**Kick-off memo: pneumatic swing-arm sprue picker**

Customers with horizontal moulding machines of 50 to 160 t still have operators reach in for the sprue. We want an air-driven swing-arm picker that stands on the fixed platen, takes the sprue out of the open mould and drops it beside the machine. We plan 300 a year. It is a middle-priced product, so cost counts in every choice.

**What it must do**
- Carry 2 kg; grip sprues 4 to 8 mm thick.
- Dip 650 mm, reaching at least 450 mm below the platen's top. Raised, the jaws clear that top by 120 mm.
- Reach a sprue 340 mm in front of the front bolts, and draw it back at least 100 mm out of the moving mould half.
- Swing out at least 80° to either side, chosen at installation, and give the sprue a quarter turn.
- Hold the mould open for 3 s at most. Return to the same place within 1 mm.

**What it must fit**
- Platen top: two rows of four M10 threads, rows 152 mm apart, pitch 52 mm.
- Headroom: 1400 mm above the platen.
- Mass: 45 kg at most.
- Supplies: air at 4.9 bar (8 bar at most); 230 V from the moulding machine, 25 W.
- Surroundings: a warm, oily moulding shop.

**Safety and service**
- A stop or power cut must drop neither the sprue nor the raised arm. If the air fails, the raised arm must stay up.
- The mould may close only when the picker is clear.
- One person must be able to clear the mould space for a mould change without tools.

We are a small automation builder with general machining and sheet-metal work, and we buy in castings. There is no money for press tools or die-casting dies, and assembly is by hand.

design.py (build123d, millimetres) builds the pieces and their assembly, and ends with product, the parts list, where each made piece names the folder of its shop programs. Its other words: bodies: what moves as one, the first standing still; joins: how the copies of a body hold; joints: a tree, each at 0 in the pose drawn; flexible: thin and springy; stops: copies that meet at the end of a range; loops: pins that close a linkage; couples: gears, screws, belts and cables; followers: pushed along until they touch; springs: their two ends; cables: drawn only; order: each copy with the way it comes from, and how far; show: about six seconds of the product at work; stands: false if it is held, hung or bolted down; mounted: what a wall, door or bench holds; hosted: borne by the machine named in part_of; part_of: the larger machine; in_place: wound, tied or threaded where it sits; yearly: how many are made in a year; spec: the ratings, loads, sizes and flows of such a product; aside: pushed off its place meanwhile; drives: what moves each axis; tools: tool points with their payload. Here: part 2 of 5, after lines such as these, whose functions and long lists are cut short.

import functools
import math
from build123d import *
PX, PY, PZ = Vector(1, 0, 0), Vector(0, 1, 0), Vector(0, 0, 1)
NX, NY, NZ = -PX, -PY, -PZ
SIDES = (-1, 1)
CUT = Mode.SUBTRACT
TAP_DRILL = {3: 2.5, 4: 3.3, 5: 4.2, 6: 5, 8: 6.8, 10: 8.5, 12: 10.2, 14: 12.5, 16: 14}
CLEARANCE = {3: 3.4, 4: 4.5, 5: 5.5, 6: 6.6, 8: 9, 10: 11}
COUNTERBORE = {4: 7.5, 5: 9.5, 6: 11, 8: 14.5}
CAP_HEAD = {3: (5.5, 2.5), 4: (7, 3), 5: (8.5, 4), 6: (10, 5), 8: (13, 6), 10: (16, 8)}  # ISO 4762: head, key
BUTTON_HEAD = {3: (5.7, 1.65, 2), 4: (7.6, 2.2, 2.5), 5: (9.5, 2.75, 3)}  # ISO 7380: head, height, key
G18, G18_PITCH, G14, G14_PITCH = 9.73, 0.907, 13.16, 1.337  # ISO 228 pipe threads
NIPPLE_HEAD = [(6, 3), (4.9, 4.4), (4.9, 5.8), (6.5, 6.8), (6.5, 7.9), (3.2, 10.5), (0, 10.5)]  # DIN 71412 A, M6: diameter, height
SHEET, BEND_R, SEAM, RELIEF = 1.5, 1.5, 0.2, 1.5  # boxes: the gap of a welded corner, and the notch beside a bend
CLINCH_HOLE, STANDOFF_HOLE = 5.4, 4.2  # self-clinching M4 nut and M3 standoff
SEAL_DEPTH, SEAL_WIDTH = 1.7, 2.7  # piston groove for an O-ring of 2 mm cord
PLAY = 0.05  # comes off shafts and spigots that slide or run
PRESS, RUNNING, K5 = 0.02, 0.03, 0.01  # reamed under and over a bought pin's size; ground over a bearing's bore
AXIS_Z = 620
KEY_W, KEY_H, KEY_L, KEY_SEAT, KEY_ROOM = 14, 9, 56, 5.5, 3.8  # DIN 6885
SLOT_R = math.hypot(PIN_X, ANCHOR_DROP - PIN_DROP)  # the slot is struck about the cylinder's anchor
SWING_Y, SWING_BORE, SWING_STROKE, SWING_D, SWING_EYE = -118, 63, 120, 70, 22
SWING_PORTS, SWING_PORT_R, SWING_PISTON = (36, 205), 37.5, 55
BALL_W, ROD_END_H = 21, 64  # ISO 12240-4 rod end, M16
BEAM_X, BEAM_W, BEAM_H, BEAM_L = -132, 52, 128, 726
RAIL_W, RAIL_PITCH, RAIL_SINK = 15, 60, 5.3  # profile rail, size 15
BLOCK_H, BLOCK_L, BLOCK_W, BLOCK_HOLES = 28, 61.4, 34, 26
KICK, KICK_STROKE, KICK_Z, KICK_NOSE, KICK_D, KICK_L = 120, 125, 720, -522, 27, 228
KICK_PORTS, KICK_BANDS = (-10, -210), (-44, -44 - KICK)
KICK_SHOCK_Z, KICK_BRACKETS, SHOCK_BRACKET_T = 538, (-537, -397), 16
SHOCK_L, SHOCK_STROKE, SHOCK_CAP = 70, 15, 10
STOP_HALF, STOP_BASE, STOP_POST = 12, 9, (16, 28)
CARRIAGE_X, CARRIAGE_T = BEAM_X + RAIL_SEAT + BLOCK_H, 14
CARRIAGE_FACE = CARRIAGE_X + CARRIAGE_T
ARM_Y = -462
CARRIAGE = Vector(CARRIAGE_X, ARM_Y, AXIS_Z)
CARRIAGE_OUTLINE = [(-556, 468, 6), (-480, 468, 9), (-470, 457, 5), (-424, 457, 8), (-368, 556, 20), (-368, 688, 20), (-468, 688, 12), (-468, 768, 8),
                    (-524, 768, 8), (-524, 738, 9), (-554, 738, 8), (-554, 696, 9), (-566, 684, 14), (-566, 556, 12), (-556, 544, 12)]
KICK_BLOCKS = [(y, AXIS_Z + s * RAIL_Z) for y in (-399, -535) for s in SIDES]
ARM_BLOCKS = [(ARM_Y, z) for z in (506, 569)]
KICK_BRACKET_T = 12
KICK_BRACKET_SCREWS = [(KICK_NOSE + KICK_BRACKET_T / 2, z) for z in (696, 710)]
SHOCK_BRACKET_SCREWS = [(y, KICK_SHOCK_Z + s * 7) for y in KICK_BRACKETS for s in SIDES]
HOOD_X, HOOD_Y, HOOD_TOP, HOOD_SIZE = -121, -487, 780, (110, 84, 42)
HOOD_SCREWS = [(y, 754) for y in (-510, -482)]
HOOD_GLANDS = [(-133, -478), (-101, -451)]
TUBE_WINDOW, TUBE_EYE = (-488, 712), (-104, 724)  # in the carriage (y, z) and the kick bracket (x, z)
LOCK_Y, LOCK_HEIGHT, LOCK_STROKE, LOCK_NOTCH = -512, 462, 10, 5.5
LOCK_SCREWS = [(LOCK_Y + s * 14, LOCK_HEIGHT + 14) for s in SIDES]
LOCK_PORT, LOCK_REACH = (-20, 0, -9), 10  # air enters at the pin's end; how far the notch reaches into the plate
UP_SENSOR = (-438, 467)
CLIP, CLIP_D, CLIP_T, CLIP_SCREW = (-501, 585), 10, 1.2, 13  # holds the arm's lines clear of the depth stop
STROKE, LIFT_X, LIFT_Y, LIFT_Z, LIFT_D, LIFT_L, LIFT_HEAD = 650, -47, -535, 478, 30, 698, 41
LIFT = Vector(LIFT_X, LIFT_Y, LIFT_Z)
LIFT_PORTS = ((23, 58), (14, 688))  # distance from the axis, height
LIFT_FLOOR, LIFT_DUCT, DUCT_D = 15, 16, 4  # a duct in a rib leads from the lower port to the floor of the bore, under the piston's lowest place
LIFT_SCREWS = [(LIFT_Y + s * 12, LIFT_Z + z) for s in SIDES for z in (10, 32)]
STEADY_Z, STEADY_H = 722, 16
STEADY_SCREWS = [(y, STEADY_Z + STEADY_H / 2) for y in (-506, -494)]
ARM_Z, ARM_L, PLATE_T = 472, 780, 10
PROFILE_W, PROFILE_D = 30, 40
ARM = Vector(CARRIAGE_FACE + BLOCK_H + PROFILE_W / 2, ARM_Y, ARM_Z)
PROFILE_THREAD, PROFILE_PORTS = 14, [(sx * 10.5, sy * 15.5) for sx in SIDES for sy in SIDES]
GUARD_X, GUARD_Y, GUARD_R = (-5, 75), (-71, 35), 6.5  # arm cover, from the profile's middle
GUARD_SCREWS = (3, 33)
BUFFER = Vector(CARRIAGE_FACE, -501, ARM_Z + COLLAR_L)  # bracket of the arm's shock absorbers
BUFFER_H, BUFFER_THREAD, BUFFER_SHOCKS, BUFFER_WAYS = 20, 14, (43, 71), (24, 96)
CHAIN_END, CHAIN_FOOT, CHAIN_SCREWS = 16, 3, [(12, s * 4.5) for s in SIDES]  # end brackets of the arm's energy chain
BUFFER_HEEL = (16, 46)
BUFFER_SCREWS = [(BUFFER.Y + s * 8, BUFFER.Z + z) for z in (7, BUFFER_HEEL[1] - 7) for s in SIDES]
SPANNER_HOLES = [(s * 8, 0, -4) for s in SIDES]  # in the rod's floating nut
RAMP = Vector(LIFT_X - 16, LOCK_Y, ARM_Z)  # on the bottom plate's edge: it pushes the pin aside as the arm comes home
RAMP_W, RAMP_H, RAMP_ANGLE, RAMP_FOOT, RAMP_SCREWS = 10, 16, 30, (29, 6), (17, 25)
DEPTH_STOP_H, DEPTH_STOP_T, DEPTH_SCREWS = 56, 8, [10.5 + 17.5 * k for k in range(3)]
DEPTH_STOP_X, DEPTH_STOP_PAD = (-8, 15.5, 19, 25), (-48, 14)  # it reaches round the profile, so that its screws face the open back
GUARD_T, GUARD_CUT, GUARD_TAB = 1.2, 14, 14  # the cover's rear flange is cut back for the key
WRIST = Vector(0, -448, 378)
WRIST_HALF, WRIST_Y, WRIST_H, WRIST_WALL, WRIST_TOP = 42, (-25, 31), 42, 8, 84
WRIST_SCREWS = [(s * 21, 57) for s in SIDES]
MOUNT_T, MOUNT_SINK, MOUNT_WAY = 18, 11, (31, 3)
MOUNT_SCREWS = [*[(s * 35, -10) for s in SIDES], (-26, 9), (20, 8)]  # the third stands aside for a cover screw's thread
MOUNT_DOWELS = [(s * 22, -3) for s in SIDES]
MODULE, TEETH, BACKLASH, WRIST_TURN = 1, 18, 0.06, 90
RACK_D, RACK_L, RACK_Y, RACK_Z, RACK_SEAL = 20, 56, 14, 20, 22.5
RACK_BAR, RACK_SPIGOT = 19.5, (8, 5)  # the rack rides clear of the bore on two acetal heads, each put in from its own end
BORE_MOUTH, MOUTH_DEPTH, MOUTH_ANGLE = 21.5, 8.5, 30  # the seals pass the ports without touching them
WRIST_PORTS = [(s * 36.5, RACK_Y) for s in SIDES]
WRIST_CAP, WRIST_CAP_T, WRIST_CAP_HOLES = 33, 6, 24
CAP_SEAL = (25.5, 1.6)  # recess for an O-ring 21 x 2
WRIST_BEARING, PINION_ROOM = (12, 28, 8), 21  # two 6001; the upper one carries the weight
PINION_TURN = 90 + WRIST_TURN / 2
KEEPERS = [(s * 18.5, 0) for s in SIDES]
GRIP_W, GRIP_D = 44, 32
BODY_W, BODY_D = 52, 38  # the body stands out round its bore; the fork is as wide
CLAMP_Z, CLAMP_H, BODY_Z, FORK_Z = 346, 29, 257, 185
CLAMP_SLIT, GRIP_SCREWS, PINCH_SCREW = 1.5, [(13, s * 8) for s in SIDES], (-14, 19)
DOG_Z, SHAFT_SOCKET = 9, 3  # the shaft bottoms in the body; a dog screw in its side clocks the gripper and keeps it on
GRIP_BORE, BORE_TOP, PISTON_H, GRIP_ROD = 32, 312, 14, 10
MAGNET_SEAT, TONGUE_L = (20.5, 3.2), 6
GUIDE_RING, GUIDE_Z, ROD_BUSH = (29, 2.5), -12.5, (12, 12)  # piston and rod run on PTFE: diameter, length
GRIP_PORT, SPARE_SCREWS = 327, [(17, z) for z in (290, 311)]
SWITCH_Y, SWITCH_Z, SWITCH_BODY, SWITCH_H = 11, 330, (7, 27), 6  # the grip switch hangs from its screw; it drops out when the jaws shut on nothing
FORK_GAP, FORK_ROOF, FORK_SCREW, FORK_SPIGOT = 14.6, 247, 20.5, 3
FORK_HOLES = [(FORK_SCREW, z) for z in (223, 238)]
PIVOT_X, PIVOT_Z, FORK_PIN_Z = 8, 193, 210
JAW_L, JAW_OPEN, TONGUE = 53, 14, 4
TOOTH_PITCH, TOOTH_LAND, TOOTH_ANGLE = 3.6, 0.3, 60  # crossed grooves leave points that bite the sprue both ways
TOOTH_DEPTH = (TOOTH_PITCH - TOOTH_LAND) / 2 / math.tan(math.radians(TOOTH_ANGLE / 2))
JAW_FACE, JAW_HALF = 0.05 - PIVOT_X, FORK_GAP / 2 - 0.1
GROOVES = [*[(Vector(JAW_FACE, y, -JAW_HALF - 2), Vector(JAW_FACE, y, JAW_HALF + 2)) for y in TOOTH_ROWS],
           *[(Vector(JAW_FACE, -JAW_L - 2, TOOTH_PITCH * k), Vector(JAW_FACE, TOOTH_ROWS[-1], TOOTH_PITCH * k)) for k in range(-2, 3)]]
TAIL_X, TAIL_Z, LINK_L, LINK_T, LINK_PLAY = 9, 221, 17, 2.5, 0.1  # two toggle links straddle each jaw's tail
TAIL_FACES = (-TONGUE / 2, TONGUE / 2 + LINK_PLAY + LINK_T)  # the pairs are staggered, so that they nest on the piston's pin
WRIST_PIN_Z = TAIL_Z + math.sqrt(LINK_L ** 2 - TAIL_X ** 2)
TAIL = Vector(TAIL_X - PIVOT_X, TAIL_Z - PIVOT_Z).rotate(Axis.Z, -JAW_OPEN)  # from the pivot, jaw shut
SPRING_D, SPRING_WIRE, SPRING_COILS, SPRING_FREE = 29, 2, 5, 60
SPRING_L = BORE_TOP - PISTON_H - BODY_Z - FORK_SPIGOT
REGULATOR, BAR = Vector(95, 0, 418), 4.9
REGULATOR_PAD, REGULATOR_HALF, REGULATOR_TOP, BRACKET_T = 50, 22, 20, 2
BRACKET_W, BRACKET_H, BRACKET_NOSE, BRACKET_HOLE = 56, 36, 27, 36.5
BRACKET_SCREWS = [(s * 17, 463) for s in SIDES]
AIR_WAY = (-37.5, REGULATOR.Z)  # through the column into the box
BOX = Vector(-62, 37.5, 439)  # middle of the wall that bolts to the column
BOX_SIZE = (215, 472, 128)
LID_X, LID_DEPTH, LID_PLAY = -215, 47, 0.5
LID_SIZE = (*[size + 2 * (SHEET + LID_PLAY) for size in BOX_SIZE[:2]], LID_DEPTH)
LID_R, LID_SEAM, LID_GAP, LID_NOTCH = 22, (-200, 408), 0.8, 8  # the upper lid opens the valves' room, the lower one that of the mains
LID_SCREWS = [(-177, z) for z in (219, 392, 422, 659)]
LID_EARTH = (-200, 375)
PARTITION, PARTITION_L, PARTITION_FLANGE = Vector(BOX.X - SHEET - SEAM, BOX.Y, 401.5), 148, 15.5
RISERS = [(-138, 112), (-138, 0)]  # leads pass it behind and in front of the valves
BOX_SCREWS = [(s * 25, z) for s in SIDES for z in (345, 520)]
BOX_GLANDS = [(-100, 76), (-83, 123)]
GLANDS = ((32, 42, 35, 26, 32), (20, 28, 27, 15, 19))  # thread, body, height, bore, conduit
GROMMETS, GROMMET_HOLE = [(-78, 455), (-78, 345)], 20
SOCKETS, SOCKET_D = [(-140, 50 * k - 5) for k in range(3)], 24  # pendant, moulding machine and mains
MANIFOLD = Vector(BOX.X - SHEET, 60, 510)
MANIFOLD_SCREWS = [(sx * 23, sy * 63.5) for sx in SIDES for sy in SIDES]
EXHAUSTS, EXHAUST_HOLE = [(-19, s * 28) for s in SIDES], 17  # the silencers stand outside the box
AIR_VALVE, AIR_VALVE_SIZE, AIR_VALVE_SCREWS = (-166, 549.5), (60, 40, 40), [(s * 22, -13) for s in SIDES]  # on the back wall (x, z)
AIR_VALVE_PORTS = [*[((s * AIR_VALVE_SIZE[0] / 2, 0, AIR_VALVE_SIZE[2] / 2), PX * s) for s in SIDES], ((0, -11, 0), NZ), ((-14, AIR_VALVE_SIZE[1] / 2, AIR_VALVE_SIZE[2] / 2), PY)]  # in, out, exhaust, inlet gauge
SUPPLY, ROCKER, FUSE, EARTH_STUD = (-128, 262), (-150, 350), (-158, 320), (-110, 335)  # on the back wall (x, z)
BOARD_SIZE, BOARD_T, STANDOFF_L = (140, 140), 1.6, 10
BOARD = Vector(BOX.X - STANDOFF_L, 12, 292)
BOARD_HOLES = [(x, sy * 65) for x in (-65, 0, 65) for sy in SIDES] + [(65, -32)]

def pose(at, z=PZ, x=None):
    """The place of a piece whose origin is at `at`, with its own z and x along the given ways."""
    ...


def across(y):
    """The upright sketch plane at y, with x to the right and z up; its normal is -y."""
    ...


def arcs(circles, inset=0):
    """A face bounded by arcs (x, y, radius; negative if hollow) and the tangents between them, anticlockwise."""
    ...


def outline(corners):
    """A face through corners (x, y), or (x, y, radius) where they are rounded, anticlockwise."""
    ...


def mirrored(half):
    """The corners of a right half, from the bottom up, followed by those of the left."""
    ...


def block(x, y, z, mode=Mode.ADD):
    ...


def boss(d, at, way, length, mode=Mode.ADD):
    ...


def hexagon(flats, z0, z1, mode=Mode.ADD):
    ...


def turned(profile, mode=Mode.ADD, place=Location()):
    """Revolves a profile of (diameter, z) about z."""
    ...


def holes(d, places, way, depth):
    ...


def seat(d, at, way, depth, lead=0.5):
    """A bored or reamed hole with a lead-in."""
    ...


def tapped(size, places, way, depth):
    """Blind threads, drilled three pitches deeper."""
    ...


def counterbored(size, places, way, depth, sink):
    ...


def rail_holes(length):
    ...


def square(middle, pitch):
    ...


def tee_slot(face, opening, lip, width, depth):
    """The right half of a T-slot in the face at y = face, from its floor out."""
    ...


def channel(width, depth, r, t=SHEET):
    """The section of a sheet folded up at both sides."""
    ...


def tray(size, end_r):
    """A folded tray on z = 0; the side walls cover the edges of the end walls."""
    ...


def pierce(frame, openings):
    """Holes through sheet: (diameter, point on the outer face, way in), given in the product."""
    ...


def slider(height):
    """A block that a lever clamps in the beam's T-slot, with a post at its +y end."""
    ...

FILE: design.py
def make_rod_anchor():
    height = KICK_Z - AXIS_Z - BEAM_H / 2
    with BuildPart() as anchor:
        slider(height + 10)
        holes(8, [(0, STOP_POST[1], height)], NY, STOP_POST[1] - STOP_POST[0])
    return anchor.part


# ================================================================ carriage
def make_carriage():
    def front(places):
        return [(CARRIAGE_T, y - CARRIAGE.Y, z - CARRIAGE.Z) for y, z in places]

    def back(places):
        return [(0, y, z) for _, y, z in front(places)]

    with BuildPart() as carriage:
        extrude(Plane.YZ * outline([(y - CARRIAGE.Y, z - CARRIAGE.Z, r) for y, z, r in CARRIAGE_OUTLINE]), CARRIAGE_T, dir=PX)
        extrude(Plane.YZ * outline([(-50, -26, 12), (40, -26, 12), (40, 54, 12), (-50, 54, 12)]), CARRIAGE_T, dir=PX, mode=CUT)  # window
        counterbored(4, front(p for b in KICK_BLOCKS for p in square(b, BLOCK_HOLES)), NX, CARRIAGE_T, 6)
        counterbored(4, back(p for b in ARM_BLOCKS for p in square(b, BLOCK_HOLES)), PX, CARRIAGE_T, 6)
        counterbored(5, front(KICK_BRACKET_SCREWS + SHOCK_BRACKET_SCREWS + LOCK_SCREWS), NX, CARRIAGE_T, 6)
        counterbored(5, back(LIFT_SCREWS), PX, CARRIAGE_T, 6)
        counterbored(6, back(BUFFER_SCREWS), PX, CARRIAGE_T, 6)
        counterbored(4, front(HOOD_SCREWS), NX, CARRIAGE_T, 6)
        holes(5, front(STEADY_SCREWS), NX, CARRIAGE_T)
        holes(8, front([UP_SENSOR]), NX, CARRIAGE_T)  # M8 x 1
        holes(15, front([TUBE_WINDOW]), NX, CARRIAGE_T)
        holes(4, front([(CLIP[0] + CLIP_SCREW, CLIP[1])]), NX, CARRIAGE_T)
    return carriage.part


def make_kick_bracket():
    reach = CARRIAGE_X - BEAM_X
    with BuildPart() as bracket:
        extrude(across(0) * outline([(-18, -18, 10), (reach - 24, -32, 10), (reach, -32), (reach, 17), (-18, 17, 10)]), KICK_BRACKET_T, dir=PY)
        holes(22.5, [(0, 0, 0)], PY, KICK_BRACKET_T)  # ISO 6432 nose, M22 x 1.5
        holes(15, [(TUBE_EYE[0] - BEAM_X, 0, TUBE_EYE[1] - KICK_Z)], PY, KICK_BRACKET_T)
        tapped(5, [(reach, y - KICK_NOSE, z - KICK_Z) for y, z in KICK_BRACKET_SCREWS], NX, 10)
    return bracket.part


def make_shock_bracket():
    reach = CARRIAGE_X - BEAM_X
    with BuildPart() as bracket:
        extrude(across(0) * outline([(-13, -13, 10), (reach, -13), (reach, 13), (-13, 13, 10)]), SHOCK_BRACKET_T / 2, both=True)
        holes(14, [(0, -SHOCK_BRACKET_T / 2, 0)], PY, SHOCK_BRACKET_T)
        tapped(5, [(reach, 0, z - KICK_SHOCK_Z) for _, z in SHOCK_BRACKET_SCREWS[:2]], NX, 10)
    return bracket.part


def make_cylinder_steady():
    back = CARRIAGE_FACE - LIFT_X
    with BuildPart() as steady:
        extrude(outline([(back, back), (-back, back, 17.5), (-back, -back, 17.5), (back + 8, -back, 4.5), (back + 8, 48), (back, 48)]), STEADY_H)
        seat(LIFT_D + 0.2, (0, 0, 0), PZ, STEADY_H)
        holes(CLEARANCE[5], [(back, y - LIFT_Y, z - STEADY_Z) for y, z in STEADY_SCREWS], PX, 8)
    return steady.part


def make_buffer_bracket():
    with BuildPart() as bracket:
        extrude(outline([(0, -14), (BUFFER_WAYS[1] + 16, -14, 7), (BUFFER_WAYS[1] + 16, 14, 7), (0, 14)]), BUFFER_H)
        block((0, BUFFER_HEEL[0]), (-14, 14), (0, BUFFER_HEEL[1]))
        holes(14, [(x, 0, 0) for x in BUFFER_SHOCKS], PZ, BUFFER_H)
        holes(13, [(x, 0, 0) for x in BUFFER_WAYS], PZ, BUFFER_H)
        tapped(6, [(0, y - BUFFER.Y, z - BUFFER.Z) for y, z in BUFFER_SCREWS], PX, BUFFER_THREAD)
        tapped(3, [(BUFFER_WAYS[1] + x, y, BUFFER_H) for x, y in CHAIN_SCREWS], NZ, 6)
    return bracket.part


HOOD_FRAME = pose((HOOD_X, HOOD_Y, HOOD_TOP), NZ, PY)
HOOD_HOLES = [*[(g[0] + 0.5, (x, y, HOOD_TOP), NZ) for g, (x, y) in zip(GLANDS, HOOD_GLANDS)], *[(CLINCH_HOLE, (CARRIAGE_X, y, z), NX) for y, z in HOOD_SCREWS]]


def make_carriage_box():
    with BuildPart() as hood:
        tray(HOOD_SIZE, BEND_R)
        pierce(HOOD_FRAME, HOOD_HOLES)
    return hood.part


# ================================================================ arm
def profile_section():
    w, d = PROFILE_W / 2, PROFILE_D / 2
    with BuildSketch() as section:
        add(outline(mirrored([(w, -d, 2), (w, d, 2), *tee_slot(d, 6.2, 3, 11.4, 9.2)[::-1]])))
        add(outline([(3 - w, -11, 1), (-6, -11, 3), (-6, 2 - d, 1), (6, 2 - d, 1), (6, -11, 3), (w - 2, -11, 1), (w - 2, 8.8, 1), (3 - w, 8.8, 1),
                     (3 - w, 4.5, 1), (7 - w, 4.5, 1), (7 - w, -4.5, 1), (3 - w, -4.5, 1)]), mode=CUT)
        with Locations(*PROFILE_PORTS):
            Circle(TAP_DRILL[5] / 2, mode=CUT)
    return section.face()


def make_arm_profile():
    with BuildPart() as profile:
        extrude(profile_section(), ARM_L, dir=PZ)
        holes(4, [(-PROFILE_W / 2, 0, z) for z in rail_holes(ARM_L)], PX, 10)
        holes(5, [(x, y, 0) for x, y in PROFILE_PORTS], PZ, PROFILE_THREAD)
        holes(5, [(x, y, ARM_L) for x, y in PROFILE_PORTS], NZ, PROFILE_THREAD)
    return profile.part


PLATE_X, PLATE_Y = GUARD_X[1] - GUARD_T - 0.5, (GUARD_Y[0] + GUARD_T, GUARD_Y[1] - GUARD_T)
TOP_EAR, EAR_CUT = (-30, -22), 14  # the ear over the rail is cut back where it passes the carriage's lines
TOP_POCKET, TOP_POCKET_DEPTH = [(2, -56, 9), (68, -56, 9), (68, 20, 9), (21, 20, 9), (21, -26, 4), (2, -26, 9)], 7  # for lightness
COVER_THREADS = [(4, [(x, y, PLATE_T / 2) for x in GUARD_SCREWS], way, 8) for y, way in zip(PLATE_Y, (PY, NY))]


def cover_threads():
    for row in COVER_THREADS:
        tapped(*row)


def make_top_plate():
    left, front = TOP_EAR
    with BuildPart() as plate:
        extrude(outline([(GUARD_X[0] + 1, PLATE_Y[0], 2), (PLATE_X, PLATE_Y[0], 8), (PLATE_X, PLATE_Y[1], 8), (left, PLATE_Y[1], 4),
                         (left, front + EAR_CUT, 4), (left + EAR_CUT, front, 4), (GUARD_X[0] + 1, front, 9)]), PLATE_T)
        counterbored(5, [(x, y, PLATE_T) for x, y in PROFILE_PORTS], NZ, PLATE_T, 5.5)
        extrude(outline(TOP_POCKET), TOP_POCKET_DEPTH, dir=PZ, mode=CUT)
        cover_threads()
    return plate.part


def make_bottom_plate():
    rod, wrist, ramp = LIFT - ARM, WRIST - ARM, RAMP - ARM
    with BuildPart() as plate:
        extrude(outline([(rod.X - 16, rod.Y - 16, 10), (rod.X + 15, rod.Y - 16, 10), (rod.X + 15, PLATE_Y[0], 4.5), (PLATE_X, PLATE_Y[0], 8),
                         (PLATE_X, PLATE_Y[1], 8), (rod.X - 16, PLATE_Y[1], 3)]), PLATE_T)
        counterbored(5, [(x, y, 0) for x, y in PROFILE_PORTS], PZ, PLATE_T, 5.5)
        holes(13, [(rod.X, rod.Y, 0)], PZ, PLATE_T)  # the rod's nut floats here
        holes(23, [(rod.X, rod.Y, 0)], PZ, 5)
        holes(5, [(wrist.X + x, wrist.Y + y, 0) for x, y in MOUNT_SCREWS], PZ, PLATE_T)
        for x, y in MOUNT_DOWELS:
            seat(4 + RUNNING, (wrist.X + x, wrist.Y + y, 0), PZ, PLATE_T)
        holes(CLEARANCE[5], [(wrist.X + x, wrist.Y + y, 0) for x, y in WRIST_PORTS], PZ, PLATE_T)
        holes(11, [(wrist.X + MOUNT_WAY[0], wrist.Y + MOUNT_WAY[1], 0)], PZ, PLATE_T)
        holes(3, [(wrist.X + MOUNT_WAY[0] + x, wrist.Y + MOUNT_WAY[1] + y, 0) for x, y in CHAIN_SCREWS], PZ, PLATE_T)
        holes(17, [(BUFFER.X + BUFFER_SHOCKS[0] - ARM.X, BUFFER.Y - ARM_Y, 0)], PZ, PLATE_T)  # clears a shock absorber's tail
        with BuildSketch(), Locations((ramp.X, ramp.Y)):  # notch over the drop lock's pin
            RectangleRounded(2 * LOCK_REACH, 14, 4.5)
        extrude(amount=LOCK_NOTCH, mode=CUT)
        counterbored(4, [(ramp.X + x, ramp.Y, 0) for x in RAMP_SCREWS], PZ, PLATE_T, 4)
        cover_threads()
    return plate.part


def make_lock_ramp():
    (length, foot), lean = RAMP_FOOT, RAMP_H * math.tan(math.radians(RAMP_ANGLE))
    with BuildPart() as ramp:
        extrude(Plane.XZ * outline([(0, 0), (length, 0), (length, foot), (lean + 2, foot, 2.5), (lean + 2, RAMP_H + 1), (lean, RAMP_H + 1), (0, 1)]), RAMP_W / 2, both=True)
        holes(4, [(x, 0, 0) for x in RAMP_SCREWS], PZ, foot)
    return ramp.part


def make_floating_nut():  # floating joint
    with BuildPart() as nut:
        turned([(8, -4), (21, -4), (21, 0), (12, 0), (12, 5.2), (8, 5.2)])
        holes(2.5, SPANNER_HOLES, PZ, 4)
    return nut.part


def make_depth_stop():
    (left, floor, notch, right), (front, pad), d = DEPTH_STOP_X, DEPTH_STOP_PAD, PROFILE_D / 2
    with BuildPart() as stop:
        side = outline([(front, 0), (d + DEPTH_STOP_T, 0), (d + DEPTH_STOP_T, DEPTH_STOP_H), (d - 4, DEPTH_STOP_H), (front, pad)])
        extrude(Plane.YZ.offset(left) * side, right - left, dir=PX)
        block((left, floor), (-d - 0.5, d), (0, DEPTH_STOP_H), CUT)
        block((notch, right), (front, front + 19), (0, DEPTH_STOP_H), CUT)  # clears a shock absorber's tail
        holes(CLEARANCE[5], [(0, d, z) for z in DEPTH_SCREWS], PY, DEPTH_STOP_T)
    return stop.part


def make_arm_cover():
    width, depth, length = GUARD_Y[1] - GUARD_Y[0], GUARD_X[1] - GUARD_X[0], ARM_L + 2 * PLATE_T
    with BuildPart() as cover:
        extrude(Plane.XZ * channel(width, depth, GUARD_R, GUARD_T), length / 2, both=True)
        block((-width, 0), (GUARD_TAB - length / 2, length / 2 - GUARD_TAB), (depth - GUARD_CUT, depth), CUT)
        holes(CLEARANCE[4] + 0.5, [(-width / 2, s * (length - PLATE_T) / 2, GUARD_X[1] - x) for s in SIDES for x in GUARD_SCREWS], PX, width)
    return cover.part


# ================================================================ wrist
MOUNT_Y = (WRIST_Y[0] + WRIST_WALL, WRIST_Y[1] - WRIST_WALL - 3 * PLAY)


def make_wrist_mount():
    with BuildPart() as mount:
        block((-WRIST_HALF, WRIST_HALF), MOUNT_Y, (WRIST_TOP - MOUNT_T, WRIST_TOP))
        for y, way in zip(MOUNT_Y, (PY, NY)):
            block((-27, 27), (y, y + WRIST_WALL * way.Y), (WRIST_TOP - 34, WRIST_TOP))
            holes(5, [(x, y, z) for x, z in WRIST_SCREWS], way, WRIST_WALL)
        counterbored(5, [(x, y, WRIST_TOP - MOUNT_T) for x, y in MOUNT_SCREWS], PZ, MOUNT_T, MOUNT_SINK)
        holes(4 - PRESS, [(x, y, WRIST_TOP) for x, y in MOUNT_DOWELS], NZ, MOUNT_T)
        holes(CLEARANCE[5], [(x, y, WRIST_TOP) for x, y in WRIST_PORTS], NZ, MOUNT_T)
        holes(11, [(*MOUNT_WAY, WRIST_TOP)], NZ, MOUNT_T)
    return mount.part


def make_wrist_body():
    with BuildPart() as body:
        block((-WRIST_HALF, WRIST_HALF), WRIST_Y, (0, WRIST_TOP - 1))
        block((-WRIST_HALF, WRIST_HALF), (WRIST_Y[0] + WRIST_WALL, WRIST_Y[1] - WRIST_WALL), (WRIST_H, WRIST_TOP), CUT)
        seat(WRIST_BEARING[1], (0, 0, WRIST_H), NZ, WRIST_BEARING[2])
        seat(WRIST_BEARING[1] - PRESS, (0, 0, 0), PZ, WRIST_BEARING[2] + 0.5)
        holes(PINION_ROOM, [(0, 0, 0)], PZ, WRIST_H)
        holes(RACK_D, [(-WRIST_HALF, RACK_Y, RACK_Z)], PX, 2 * WRIST_HALF)
        lead = (BORE_MOUTH - RACK_D) / 2 / math.tan(math.radians(MOUTH_ANGLE))
        for s in SIDES:
            turned([(0, 0), (BORE_MOUTH, 0), (BORE_MOUTH, MOUTH_DEPTH), (RACK_D, MOUTH_DEPTH + lead), (0, MOUTH_DEPTH + lead)], CUT, pose((s * WRIST_HALF, RACK_Y, RACK_Z), NX * s))
            holes(CAP_SEAL[0], [(s * WRIST_HALF, RACK_Y, RACK_Z)], NX * s, CAP_SEAL[1])
            tapped(4, [(s * WRIST_HALF, y, z) for y, z in square((RACK_Y, RACK_Z), WRIST_CAP_HOLES)], NX * s, 8)
        holes(5, [(x, y, WRIST_H) for x, y in WRIST_PORTS], NZ, 6)
        holes(TAP_DRILL[5], [(x, y, WRIST_H) for x, y in WRIST_PORTS], NZ, WRIST_H - RACK_Z)
        tapped(4, [(x, y, WRIST_H) for x, y in KEEPERS], NZ, 9)
        holes(CLEARANCE[5], [(x, WRIST_Y[0], z) for x, z in WRIST_SCREWS], PY, WRIST_Y[1] - WRIST_Y[0])
    return body.part


def make_wrist_cap():
    with BuildPart() as cap:
        with BuildSketch():
            RectangleRounded(WRIST_CAP, WRIST_CAP, 3)
        extrude(amount=WRIST_CAP_T)
        holes(CLEARANCE[4], [(x, y, 0) for x, y in square((0, 0), WRIST_CAP_HOLES)], PZ, WRIST_CAP_T)
        holes(6, [(0, 0, 0)], PZ, WRIST_CAP_T)
    return cap.part


RACK_LINE, RACK_FLAT, RACK_GAPS = RACK_Y - MODULE * TEETH / 2, 17, 9
PINION = (WRIST_BEARING[2] + 1, WRIST_H - WRIST_BEARING[2] - 1)
DOG_WAY = NY.rotate(Axis.Z, -PINION_TURN)
DOG_HOLE = (4.2, [PZ * (CLAMP_Z + DOG_Z - WRIST.Z) - DOG_WAY * WRIST_BEARING[0] / 2], DOG_WAY, 3.5)
PINION_TOP, PINION_THREAD = WRIST_H - 0.3, 10


def seal_groove(d, z):
    """For an O-ring of 2 mm cord in a bore of diameter d."""
    floor, half = d - 2 * SEAL_DEPTH, SEAL_WIDTH / 2
    turned([(floor, z - half), (d, z - half), (d, z + half), (floor, z + half)], CUT)


def rack_blank():
    spigot, end = RACK_SPIGOT[0] + 0.08, RACK_FLAT + RACK_SPIGOT[1]
    half = [(RACK_BAR, RACK_FLAT), (spigot, RACK_FLAT), (spigot, end - 0.8), (spigot - 1.6, end), (0, end)]
    with BuildPart() as blank:
        turned([*[(d, -z) for d, z in reversed(half)], *half])
        block((RACK_LINE + MODULE, RACK_D), (-RACK_D, RACK_D), (-RACK_FLAT, RACK_FLAT), CUT)
    return blank.part


def make_piston_head():
    d, end = RACK_D - 2 * PLAY, RACK_L / 2 - RACK_FLAT
    with BuildPart() as head:
        turned([(0, 0), (d - 1, 0), (d, 0.5), (d, end - 0.5), (d - 1, end), (0, end)])
        holes(RACK_SPIGOT[0], [(0, 0, 0)], PZ, RACK_SPIGOT[1] + 0.2)
        seal_groove(RACK_D, RACK_SEAL - RACK_FLAT)
    return head.part


def make_rack_piston():
    half, lean = math.pi * MODULE / 4 + BACKLASH / 2, math.tan(math.radians(20)) * MODULE
    with BuildPart() as rack:
        add(rack_blank())
        with BuildSketch(Plane.XZ):
            with GridLocations(1, math.pi * MODULE, 1, RACK_GAPS):
                Polygon((RACK_LINE - 1.25 * MODULE, 1.25 * lean - half), (RACK_LINE + MODULE, -half - lean), (RACK_LINE + MODULE, half + lean), (RACK_LINE - 1.25 * MODULE, half - 1.25 * lean), align=None)
        extrude(amount=RACK_D, both=True, mode=CUT)
    return rack.part


def wrist_blank(stock=0):
    (low, high), end, tip, journal = PINION, CLAMP_Z - SHAFT_SOCKET - WRIST.Z, MODULE * (TEETH + 2), WRIST_BEARING[0] + K5 + 2 * stock
    with BuildPart() as blank:
        turned([(0, end), (11, end), (12 - PRESS, end + 0.5), (12 - PRESS, 0), (journal, 1), (journal, low - 1), (14.5, low - 1), (14.5, low), (tip, low), (tip, high), (14.5, high), (14.5, high + 1),
                (journal, high + 1), (journal, PINION_TOP - 0.5), (11, PINION_TOP), (0, PINION_TOP)])
    return blank.part


def make_wrist_pinion():
    pitch = MODULE * TEETH / 2
    base, root = pitch * math.cos(math.radians(20)), pitch - 1.25 * MODULE

    def flank(r, side):
        """A point on the involute beside the gap that follows the tooth on +x."""
        roll = [math.tan(a) - a for a in (math.acos(base / max(r, base)), math.radians(20))]
        return Vector(r, 0).rotate(Axis.Z, 180 / TEETH + side * math.degrees(math.pi / 2 / TEETH + BACKLASH / 2 / pitch + roll[0] - roll[1]))

    radii = [base + k * (pitch + 1.2 * MODULE - base) / 5 for k in range(6)]
    with BuildPart() as pinion:
        add(wrist_blank())
        with BuildSketch(mode=Mode.PRIVATE) as gap:
            with BuildLine():
                for s in SIDES:
                    Spline([flank(r, s) for r in radii])
                Polyline(flank(base, -1), flank(root, -1), flank(root, 1), flank(base, 1))
                Line(flank(radii[-1], -1), flank(radii[-1], 1))
            make_face()
        with BuildSketch(Plane.XY.offset(PINION[0])), PolarLocations(0, TEETH):
            add(gap.sketch)
        extrude(amount=PINION[1] - PINION[0], mode=CUT)
        tapped(5, [(0, 0, PINION_TOP)], NZ, PINION_THREAD)
        holes(*DOG_HOLE)
    return pinion.part


# ================================================================ gripper
def gripper_bar(width, depth, z0, z1):
    w, d = width / 2, depth / 2
    extrude(Plane.XY.offset(z0) * outline(mirrored([(w, -d, 2), (w, d, 2)])), z1 - z0)


def make_gripper_clamp():
    with BuildPart() as clamp:
        gripper_bar(GRIP_W, GRIP_D - 2, 0, CLAMP_H)
        seat(12, (0, 0, CLAMP_H), NZ, CLAMP_H)
        block((-GRIP_W, 0), (-CLAMP_SLIT / 2, CLAMP_SLIT / 2), (0, CLAMP_H), CUT)
        counterbored(4, [(PINCH_SCREW[0], 1 - GRIP_D / 2, PINCH_SCREW[1])], PY, GRIP_D / 2 - 1, 4)
        holes(4, [(PINCH_SCREW[0], 0, PINCH_SCREW[1])], PY, GRIP_D / 2)
        counterbored(5, [(x, y, CLAMP_H) for x, y in GRIP_SCREWS], NZ, CLAMP_H, 17)
        holes(6, [(0, 0, DOG_Z)], PY, GRIP_D / 2)
    return clamp.part


def make_gripper_body():
    top = CLAMP_Z - BODY_Z
    with BuildPart() as body:
        gripper_bar(BODY_W, BODY_D, 0, top)
        seat(GRIP_BORE, (0, 0, 0), PZ, BORE_TOP - BODY_Z)
        holes(9, [(0, 0, 0)], PZ, GRIP_PORT - BODY_Z + 4)
        holes(5, [(-BODY_W / 2, 0, GRIP_PORT - BODY_Z)], PX, 6)
        holes(TAP_DRILL[5], [(-BODY_W / 2, 0, GRIP_PORT - BODY_Z)], PX, BODY_W / 2)
        holes(2.5, [(-BODY_W / 2, 6, 16)], PX, BODY_W / 2)  # vents the spring's room
        holes(12.1, [(0, 0, top)], NZ, SHAFT_SOCKET)
        tapped(5, [(x, y, top) for x, y in GRIP_SCREWS], NZ, 10)
        tapped(4, [(s * FORK_SCREW, 0, 0) for s in SIDES], PZ, 9)
        tapped(3, [(-BODY_W / 2, SWITCH_Y, SWITCH_Z - BODY_Z)], PX, 5)
        tapped(3, [(x, -BODY_D / 2, z - BODY_Z) for x, z in SPARE_SCREWS], PY, 7)
    return body.part


def make_gripper_fork():
    low = FORK_Z - BODY_Z
    with BuildPart() as fork:
        extrude(Plane.XZ * outline(mirrored([(BODY_W / 2, low, 13), (BODY_W / 2, 0)])), GRIP_D / 2, both=True)
        boss(GRIP_BORE - PLAY, (0, 0, 0), PZ, FORK_SPIGOT)
        extrude(Plane.YZ * outline(mirrored([(FORK_GAP / 2, low - 1), (FORK_GAP / 2, FORK_ROOF - BODY_Z, 6.5)])), GRIP_W, both=True, mode=CUT)
        seat(ROD_BUSH[0] - PRESS, (0, 0, FORK_SPIGOT), NZ, 20)
        holes(3, [(x, -GRIP_D / 2, z - BODY_Z) for x, z in FORK_HOLES], PY, GRIP_D / 2)
        holes(CLEARANCE[4], [(s * FORK_SCREW, 0, 0) for s in SIDES], NZ, 5)
        holes(COUNTERBORE[4], [(s * FORK_SCREW, 0, -5) for s in SIDES], NZ, 12)
        holes(5 - PRESS, [(s * PIVOT_X, -GRIP_D / 2, PIVOT_Z - BODY_Z) for s in SIDES], PY, GRIP_D)
        holes(4 - PRESS, [(0, -GRIP_D / 2, FORK_PIN_Z - BODY_Z)], PY, GRIP_D)
        holes(5.5, [(0, 0, WRIST_PIN_Z - BODY_Z)], PY, GRIP_D)  # the piston's pin goes in here
    return fork.part


def make_gripper_piston():
    d, rod, pin = GRIP_BORE - 0.3, GRIP_ROD - PLAY, WRIST_PIN_Z - BORE_TOP
    magnet, sink = MAGNET_SEAT
    with BuildPart() as piston:
        turned([(0, pin - 4.5), (rod - 1, pin - 4.5), (rod, pin - 4), (rod, -PISTON_H), (d, -PISTON_H), (d, -1), (d - 1, 0), (magnet, 0), (magnet, -sink), (0, -sink)])
        seal_groove(GRIP_BORE, -PISTON_H / 2)
        add(Pos(0, 0, GUIDE_Z) * washer(GUIDE_RING[0], GRIP_BORE, GUIDE_RING[1]), mode=CUT)
        for s in SIDES:
            block((-GRIP_ROD, GRIP_ROD), (s * TONGUE / 2, s * GRIP_ROD), (pin - 5, pin + TONGUE_L), CUT)
        holes(4 - PRESS, [(0, -GRIP_ROD, pin)], PY, 2 * GRIP_ROD)
    return piston.part


def jaw_blank():
    """Drawn shut, flat on its side, about its pivot."""
    with BuildPart() as jaw:
        with BuildSketch():
            add(arcs([(0, 0, 7), (TAIL.X, TAIL.Y, 4.5)]))
            add(outline([(JAW_FACE, -JAW_L), (3, -JAW_L, 4), (7, -24, 30), (7, 0), (-7, 0), (-7, -21), (JAW_FACE, -25)]))
        extrude(amount=JAW_HALF, both=True)
        for s, face in zip(SIDES, TAIL_FACES):
            block((-20, 20), (TAIL.Y - 10, TAIL.Y + 10), (face, s * FORK_GAP), CUT)
        holes(5 + RUNNING, [(0, 0, JAW_HALF)], NZ, FORK_GAP)
        holes(4 - PRESS, [(TAIL.X, TAIL.Y, JAW_HALF)], NZ, FORK_GAP)
    return jaw.part


def make_jaw():
    vee = outline(mirrored([(0, -TOOTH_DEPTH), (TOOTH_PITCH - TOOTH_LAND, TOOTH_DEPTH)]))
    with BuildPart() as jaw:
        add(jaw_blank())
        for start, end in GROOVES:
            run = end - start
            extrude(Plane(start, x_dir=NX.cross(run), z_dir=run) * vee, run.length, dir=run.normalized(), mode=CUT)
    return jaw.part


def make_toggle_link():
    with BuildPart() as link:
        extrude(arcs([(0, 0, 4.2), (LINK_L, 0, 4.2)]), LINK_T)
        holes(4 + RUNNING, [(0, 0, 0), (LINK_L, 0, 0)], PZ, LINK_T)
    return link.part


def make_gripper_spring():
    with BuildPart() as spring:
        turned([(SPRING_D - 2 * SPRING_WIRE, 0), (SPRING_D, 0), (SPRING_D, SPRING_L), (SPRING_D - 2 * SPRING_WIRE, SPRING_L)])
    return spring.part


# ================================================================ controls
BOX_FRAME, LID_FRAME = pose(BOX, NX, NY), pose((LID_X, BOX.Y, BOX.Z), PX, PY)
MANIFOLD_FRAME, BOARD_FRAME = pose(MANIFOLD, NX, NY), pose(BOARD, NX, NY)
BOX_FRONT, BOX_BACK = BOX.Y - BOX_SIZE[0] / 2, BOX.Y + BOX_SIZE[0] / 2
BOX_FLOOR, BOX_TOP = BOX.Z - BOX_SIZE[1] / 2, BOX.Z + BOX_SIZE[1] / 2
SUPPLY_SCREWS = [(SUPPLY[0], BOX_BACK, SUPPLY[1] + s * 27.5) for s in SIDES]
AIR_VALVE_FRAME = pose((AIR_VALVE[0], BOX_BACK - SHEET, AIR_VALVE[1]), NY, PZ)
AIR_VALVE_SEATS = [AIR_VALVE_FRAME * pose((x, y, -SHEET), NZ) for x, y in AIR_VALVE_SCREWS]
TEE, AIR_OUTLET, AIR_EXHAUST, PRESSURE_SWITCH = (AIR_VALVE_FRAME * pose(at, out, PX if out.Z else PZ) for at, out in AIR_VALVE_PORTS)
LID_SIDES = ((BOX_FRONT - LID_PLAY - SHEET, NY), (BOX_BACK + LID_PLAY + SHEET, PY))
ROCKER_CUT = (22, 19.2)
BOX_HOLES = [*[(CLEARANCE[6], (BOX.X, y, z), NX) for y, z in BOX_SCREWS],
             *[(CLINCH_HOLE, (BOX.X, MANIFOLD.Y - u, MANIFOLD.Z + v), NX) for u, v in MANIFOLD_SCREWS],
             *[(STANDOFF_HOLE, (BOX.X, BOARD.Y - u, BOARD.Z + v), NX) for u, v in BOARD_HOLES],
             (GROMMET_HOLE, (BOX.X, *AIR_WAY), NX), *[(GROMMET_HOLE, (x, BOX_FRONT, z), PY) for x, z in GROMMETS],
             *[(g[0] + 0.5, (x, y, BOX_TOP), NZ) for g, (x, y) in zip(GLANDS, BOX_GLANDS)],
             *[(SOCKET_D + 0.3, (x, y, BOX_FLOOR), PZ) for x, y in SOCKETS],
             *[(EXHAUST_HOLE, (BOX.X, MANIFOLD.Y - u, MANIFOLD.Z + v), NX) for u, v in EXHAUSTS],
             (EXHAUST_HOLE, AIR_EXHAUST.position + PY * SHEET, NY), *[(CLEARANCE[4], place.position, NY) for place in AIR_VALVE_SEATS],
             *[(CLINCH_HOLE, (x, y, z), way) for y, way in ((BOX_FRONT, PY), (BOX_BACK, NY)) for x, z in LID_SCREWS],
             (CLINCH_HOLE, (EARTH_STUD[0], BOX_BACK, EARTH_STUD[1]), NY), (12.4, (FUSE[0], BOX_BACK, FUSE[1]), NY), *[(CLEARANCE[3], at, NY) for at in SUPPLY_SCREWS]]
LID_HOLES = [*[(d, (x, y, z), -out) for y, out in LID_SIDES for d, places in ((CLEARANCE[4] + 0.5, LID_SCREWS), (LID_NOTCH, [LID_SEAM])) for x, z in places],
             (CLINCH_HOLE, (LID_EARTH[0], LID_SIDES[1][0], LID_EARTH[1]), NY)]


def make_control_box():
    along, up = ROCKER[1] - BOX.Z, BOX.X - ROCKER[0]
    with BuildPart() as box:
        tray(BOX_SIZE, BEND_R)
        pierce(BOX_FRAME, BOX_HOLES)
        block((-BOX_SIZE[0], 0), (along - ROCKER_CUT[1] / 2, along + ROCKER_CUT[1] / 2), (up - ROCKER_CUT[0] / 2, up + ROCKER_CUT[0] / 2), CUT)
    return box.part


def lid_half(side):
    """What lies above (1) or below (-1) the seam."""
    with BuildPart() as lid:
        tray(LID_SIZE, LID_R)
        pierce(LID_FRAME, LID_HOLES)
        block((-LID_SIZE[0], LID_SIZE[0]), (LID_SEAM[1] - BOX.Z + side * LID_GAP / 2, -side * LID_SIZE[1]), (0, LID_DEPTH), CUT)
    return lid.part


def make_box_lid():
    return lid_half(-1)


def make_valve_lid():
    return lid_half(1)


def make_partition():
    width, bend = BOX_SIZE[0] - 2 * SHEET, BEND_R + SHEET
    with BuildPart() as partition:
        block((-PARTITION_L, 0), (bend - width / 2, width / 2 - bend), (0, SHEET))
        extrude(Plane.YZ.offset(-bend) * channel(width, PARTITION_FLANGE, BEND_R), BOX_SIZE[2] - 2 * bend, dir=NX)
        pierce(Pos(PARTITION), [(GROMMET_HOLE, (x, y, PARTITION.Z), PZ) for x, y in RISERS])
    return partition.part


def make_regulator_bracket():
    wall, t = REGULATOR_PAD - REGULATOR.X, BRACKET_T
    with BuildPart() as bracket:
        extrude(Plane.XZ * outline([(wall, 0, 2 * t), (BRACKET_NOSE, 0), (BRACKET_NOSE, t), (wall + t, t, t), (wall + t, BRACKET_H), (wall, BRACKET_H)]), BRACKET_W / 2, both=True)
        fillet(bracket.edges().filter_by(Axis.Z).group_by(Axis.X)[-1], 24)
        holes(BRACKET_HOLE, [(0, 0, 0)], PZ, t)
        holes(CLEARANCE[5], [(wall, y, z - REGULATOR.Z - REGULATOR_TOP) for y, z in BRACKET_SCREWS], PX, t)
    return bracket.part


def make_relay_board():
    with BuildPart() as board:
        with BuildSketch():
            Rectangle(*BOARD_SIZE)
            with Locations(*BOARD_HOLES):
                Circle(1.6, mode=CUT)
        extrude(amount=BOARD_T)
    return board.part

# ================================================================ standard parts
@functools.cache
def cap_screw(size, length):
    head, key = CAP_HEAD[size]
    with BuildPart() as screw:
        turned([(0, -length), (0.8 * size, -length), (size, 0.1 * size - length), (size, 0), (head, 0), (head, 0.9 * size), (0.9 * head, size), (0, size)])
        hexagon(key, 0.45 * size, size, CUT)
    return screw.part


@functools.cache
def button_screw(size, length):
    head, height, key = BUTTON_HEAD[size]
    with BuildPart() as screw:
        with BuildSketch(Plane.XZ):
            with BuildLine():
                Polyline((0.45 * size, height), (0, height), (0, -length), (size / 2, -length), (size / 2, 0), (head / 2, 0), (head / 2, 0.15 * height))
                RadiusArc((head / 2, 0.15 * height), (0.45 * size, height), -size)
            make_face()
        revolve(axis=Axis.Z)
        hexagon(key, 0.4 * height, height, CUT)
    return screw.part


@functools.cache
def set_screw(size, length, point):
    with BuildPart() as screw:
        turned([(0, -length), (point, -length), (size, (size - point) / 2 - length), (size, 0), (0, 0)])
        hexagon(size / 2, -size / 2, 0, CUT)
    return screw.part


def make_dog_screw():  # ISO 4028 M6 x 12
    with BuildPart() as screw:
        add(set_screw(6, 9, 4))
        boss(4, (0, 0, -9), NZ, 3)
    return screw.part


@functools.cache
def nut(size, flats, height):
    with BuildPart() as part:
        hexagon(flats, 0, height)
        turned([(size, 0), (flats, 0), (1.2 * flats, 0.06 * flats), (1.2 * flats, height - 0.06 * flats), (flats, height), (size, height)], Mode.INTERSECT)
    return part.part


@functools.cache
def washer(bore, d, height):
    with BuildPart() as part:
        turned([(bore, 0), (d, 0), (d, height), (bore, height)])
    return part.part


@functools.cache
def dowel(d, length):
    with BuildPart() as pin:
        turned([(0, 0), (0.8 * d, 0), (d, 0.1 * d), (d, length - 0.1 * d), (0.8 * d, length), (0, length)])
    return pin.part


@functools.cache
def grease_nipple(size, stud, flats):
    with BuildPart() as nipple:
        turned([(0, -stud), (size, -stud), *[(d * size / 6, z * size / 6) for d, z in NIPPLE_HEAD]])
        hexagon(flats, 0, size / 2)
    return nipple.part


@functools.cache
def o_ring(bore, cord):
    with BuildPart() as ring:
        Torus((bore + cord) / 2, cord / 2)
    return ring.part


@functools.cache
def clinch_nut():
    with BuildPart() as part:
        turned([(4, -0.9), (CLINCH_HOLE, -0.9), (CLINCH_HOLE, 0), (7.9, 0), (7.9, 2), (4, 2)])
    return part.part


def inner_ring(bore, d, width):
    land = bore + 0.32 * (d - bore)
    with BuildPart() as ring:
        turned([(bore + 0.6, 0), (land, 0), (land, width), (bore + 0.6, width), (bore, width - 0.3), (bore, 0.3)])
    return ring.part


def outer_ring(bore, d, width):
    """With its balls and the two seals, which lie a little below its faces."""
    land, rim = bore + 0.32 * (d - bore) + 0.1, d - 0.25 * (d - bore)
    with BuildPart() as ring:
        turned([(land, 0.3), (rim, 0.3), (rim, 0), (d - 0.6, 0), (d, 0.3), (d, width - 0.3), (d - 0.6, width), (rim, width), (rim, width - 0.3), (land, width - 0.3)])
    return ring.part


def make_shaft_nut():  # DIN 981 KM7
    with BuildPart() as part:
        turned([(35, 0), (44, 0), (52, 2), (52, 8), (35, 8)])
        with PolarLocations(26, 4):
            Box(4, 5, 20, mode=CUT)
    return part.part


def make_crank_nut():  # ISO 7040 M12
    with BuildPart() as part:
        add(nut(12, 18, 10.8))
        turned([(12, 10.8), (16.9, 10.8), (16.9, 13.2), (14.4, 14.4), (12, 14.4)])
    return part.part


def make_key():
    with BuildPart() as key:
        with BuildSketch():
            SlotOverall(KEY_L, KEY_W)
        extrude(amount=KEY_H)
    return key.part


@functools.cache
def slot_nut(size, length, width, thick, neck, rib, end):
    with BuildPart() as part:
        section = outline(mirrored([(width / 2 - 2, -thick), (width / 2, 2 - thick), (width / 2, 0), (neck / 2, 0), (neck / 2, rib)]))
        extrude(Plane.YZ.offset(-end) * section, length, dir=PX)
        holes(size, [(0, 0, rib)], NZ, thick + rib)
    return part.part


def rail_section(play):
    w, n, h = RAIL_W / 2 + play, 5.5 + play, RAIL_W
    return Plane.YZ * outline(mirrored([(w, -play), (w, 0.45 * h), (n, 0.58 * h), (n, 0.68 * h), (w, 0.8 * h), (w, 0.95 * h + play), (w - 0.05 * h, h + play)]))


@functools.cache
def profile_rail(length):
    with BuildPart() as rail:
        extrude(rail_section(0), length, dir=PX)
        counterbored(4, [(x, 0, RAIL_W) for x in rail_holes(length)], NZ, RAIL_W, RAIL_SINK)
    return rail.part


def rail_block(nipple, out):
    with BuildPart() as part:
        block((-19.7, 19.7), (-BLOCK_W / 2, BLOCK_W / 2), (4.3, BLOCK_H))
        block((-BLOCK_L / 2, BLOCK_L / 2), (0.5 - BLOCK_W / 2, BLOCK_W / 2 - 0.5), (4.3, BLOCK_H - 1.2))  # end caps and wipers
        extrude(rail_section(0.15), BLOCK_L, both=True, mode=CUT)
        holes(4, [(x, y, BLOCK_H) for x, y in square((0, 0), BLOCK_HOLES)], NZ, 5)
        holes(4, [nipple], -out, 5)
    return part.part


@functools.cache
def clamping_lever(size, stud, length, hub, height, tip):
    """With a stud of that length or, if it is negative, tapped so deep."""
    screw = [(0.8 * size, -stud), (size, 0.1 * size - stud)] if stud > 0 else [(size, -stud)]
    with BuildPart() as lever:
        for x, z, w, h in [(0, 0.7 * height, 0.62, 0.5), (0.3 * length, 0.86 * height, 0.54, 0.42), (0.65 * length, tip - 0.42 * hub, 0.64, 0.44), (length, tip - 0.2 * hub, 0.68, 0.4)]:
            with BuildSketch(Plane((x, 0, z), x_dir=PY, z_dir=PX)):
                Ellipse(w * hub / 2, h * hub / 2)
        loft()
        fillet(lever.edges().group_by(Axis.X)[-1], 0.1 * hub)
        turned([(0, -stud), *screw, (size, 0), (0.7 * hub, 0), (0.7 * hub, 0.23 * height), (hub, 0.23 * height),
                (0.88 * hub, height - 1), (0.8 * hub, height), (0, height)])
    return lever.part


def make_rod_end():
    with BuildPart() as eye:
        boss(38, (0, -7.5, 0), PY, 15)
        fillet(eye.edges().filter_by(GeomType.CIRCLE), 2)
        turned([(0, -ROD_END_H), (21.8, -ROD_END_H), (21.8, -26), (14, -16), (0, -16)])
        hexagon(22, -ROD_END_H, 8 - ROD_END_H)
        holes(16, [(0, 0, -ROD_END_H)], PZ, 28)
        Sphere(14.32, rotation=(90, 0, 0), mode=CUT)
    return eye.part


def make_rod_end_ball():
    with BuildPart() as ball:
        Sphere(14.29, rotation=(90, 0, 0))
        Box(30, BALL_W, 30, mode=Mode.INTERSECT)
        holes(16, [(0, -15, 0)], PY, 30)
    return ball.part


# ================================================================ bought pneumatics
def make_swing_cylinder():
    """About its rear eye, along z."""
    with BuildPart() as body:
        turned([(0, 20), (SWING_D - 6, 20), (SWING_D, 23), (SWING_D, 219), (SWING_D - 6, 224), (40, 226), (40, 246), (36, 250), (0, 250)])
        extrude(Plane.XZ * arcs([(0, 0, 16), (17, 22, 1), (-17, 22, 1)]), SWING_EYE / 2, both=True)
        holes(16, [(0, -SWING_D, 0)], PY, 2 * SWING_D)
        holes(SWING_BORE, [(0, 0, SWING_PISTON - 7)], PZ, SWING_STROKE + 14)
        holes(20.2, [(0, 0, 250)], NZ, 80)
        for z in SWING_PORTS:
            boss(17, (-SWING_PORT_R, 0, z), PX, 5)
            holes(G18, [(-SWING_PORT_R, 0, z)], PX, 8)
    return body.part


def make_swing_rod():
    end, low, high = SLOT_R - ROD_END_H + 22, SWING_PISTON - 7, SWING_PISTON + 7
    with BuildPart() as rod:
        turned([(0, low), (SWING_BORE - 0.2, low), (SWING_BORE - 0.2, high), (20, high), (20, end - 34), (16, end - 34), (16, end), (0, end)])
    return rod.part


def make_kick_cylinder():
    """Its shoulder on z = 0, its ISO 6432 nose and rod along +z."""
    with BuildPart() as body:
        turned([(0, 2 - KICK_L), (12, 2 - KICK_L), (12, -KICK_L), (KICK_D - 2, -KICK_L), (KICK_D, 1 - KICK_L), (KICK_D, 0), (22, 0), (22, 20), (0, 20)])
        holes(20, [(0, 0, -34)], NZ, KICK_STROKE + 14)
        holes(8.2, [(0, 0, 20)], NZ, 60)
        holes(5, [(KICK_D / 2, 0, z) for z in KICK_PORTS], NX, 6)
    return body.part


def make_kick_rod():
    with BuildPart() as rod:
        turned([(0, -51 - KICK), (19.8, -51 - KICK), (19.8, -37 - KICK), (8, -37 - KICK), (8, 44), (0, 44)])
    return rod.part


def make_lift_head():
    """The vertical cylinder's front head, which carries the rod's bush and seal and bolts to the carriage."""
    back = CARRIAGE_FACE - LIFT_X
    with BuildPart() as head:
        extrude(outline([(back, -17), (16, -17, 12), (16, 17, 12), (back, 17)]), LIFT_HEAD)
        boss(2 * DUCT_D, (0, -LIFT_DUCT, 0), PZ, LIFT_HEAD)
        holes(10.2, [(0, 0, 0)], PZ, LIFT_FLOOR)
        holes(25, [(0, 0, LIFT_FLOOR)], PZ, LIFT_HEAD)
        holes(DUCT_D, [(0, -LIFT_DUCT, LIFT_FLOOR)], PZ, LIFT_HEAD)
        block((-DUCT_D / 2, DUCT_D / 2), (-LIFT_DUCT, 0), (LIFT_FLOOR, LIFT_FLOOR + 3), CUT)
        holes(5, [(back, y - LIFT_Y, z - LIFT_Z) for y, z in LIFT_SCREWS], PX, 9)
    return head.part


def make_lift_barrel():
    with BuildPart() as barrel:
        turned([(25, LIFT_HEAD), (33, LIFT_HEAD), (33, 72), (LIFT_D, 74), (LIFT_D, LIFT_L - 1), (LIFT_D - 2, LIFT_L), (0, LIFT_L), (0, STROKE + 31), (25, STROKE + 31)])
        boss(17, (0, -14, LIFT_PORTS[0][1]), NY, LIFT_PORTS[0][0] - 14)
        boss(2 * DUCT_D - 0.4, (0, -LIFT_DUCT, LIFT_HEAD), PZ, LIFT_PORTS[0][1] - LIFT_HEAD)
        holes(DUCT_D, [(0, -LIFT_DUCT, LIFT_HEAD)], PZ, LIFT_PORTS[0][1] - LIFT_HEAD)
        holes(2 * DUCT_D, [(0, -5, LIFT_PORTS[1][1] + 2)], NZ, 10)
        holes(17, [(0, -LIFT_PORTS[1][0], LIFT_PORTS[1][1])], NY, 3)
        holes(G18, [(0, -r, z) for r, z in LIFT_PORTS], PY, 6.5)
    return barrel.part


def make_lift_rod():
    shoulder = ARM_Z + 1.8 - LIFT_Z
    with BuildPart() as rod:
        turned([(0, shoulder - 11), (8, shoulder - 11), (8, shoulder), (10, shoulder), (10, STROKE + LIFT_FLOOR + 3), (24.8, STROKE + LIFT_FLOOR + 3), (24.8, STROKE + 30), (0, STROKE + 30)])
    return rod.part


def make_lock_cylinder():
    """Its face on z = 0, the pin along +z; the port on -x feeds the room in front of the piston."""
    with BuildPart() as body:
        with BuildSketch():
            RectangleRounded(40, 40, 3)
        extrude(amount=-42)
        holes(8.1, [(0, 0, 0)], NZ, 42)
        holes(25, [(0, 0, -14)], NZ, LOCK_STROKE + 8)
        holes(5, [(s * 14, 14, 0) for s in SIDES], NZ, 10)
        holes(5, [LOCK_PORT], PX, 5)
        holes(2, [LOCK_PORT], PX, 11)
        holes(2, [Vector(LOCK_PORT) + PX * 10], NZ, 5)
    return body.part


def make_lock_pin():
    with BuildPart() as pin:
        turned([(0, -66), (16, -66), (20, -64), (20, -54), (12, -48), (8, -48), (8, -22), (24.8, -22), (24.8, -14), (8, -14), (8, 23), (6, 24), (0, 24)])
    return pin.part


@functools.cache
def shock_body():
    with BuildPart() as body:
        turned([(0, -SHOCK_L), (13, -SHOCK_L), (14, 0.5 - SHOCK_L), (14, 0), (4.1, 0), (4.1, -6), (9, -6), (9, -12 - SHOCK_STROKE), (0, -12 - SHOCK_STROKE)])
    return body.part


@functools.cache
def shock_plunger():
    """Drawn pushed in."""
    with BuildPart() as plunger:
        turned([(0, -11 - SHOCK_STROKE), (8.9, -11 - SHOCK_STROKE), (8.9, -6 - SHOCK_STROKE), (4, -6 - SHOCK_STROKE), (4, 0), (12, 0), (12, SHOCK_CAP - 1), (10, SHOCK_CAP), (0, SHOCK_CAP)])
    return plunger.part


FITTING = {4: (9.8, 16.7, 15), 6: (11.8, 18.5, 16.5)}  # tube: body, height, depth that it goes in
THROTTLE_H, THROTTLE_REACH = 24, 24
TEE_H, PRESSURE_SWITCH_H, AIR_COIL = 41, 22, (14, 0, 62)


@functools.cache
def straight_fitting(thread, tube, flats):
    body, height, insert = FITTING[tube]
    with BuildPart() as fitting:
        stud = 4 if thread == 5 else 6
        turned([(0, -stud), (thread, -stud), (thread, 0), (body, 0), (body, height - 2.2), (tube + 2, height - 2.2), (tube + 2, height - 1), (body, height - 1), (body, height), (0, height)])
        hexagon(flats, 0, 4.5)
        holes(tube, [(0, 0, height)], NZ, insert)
        holes(0.6 * tube, [(0, 0, -stud)], PZ, height)
    return fitting.part
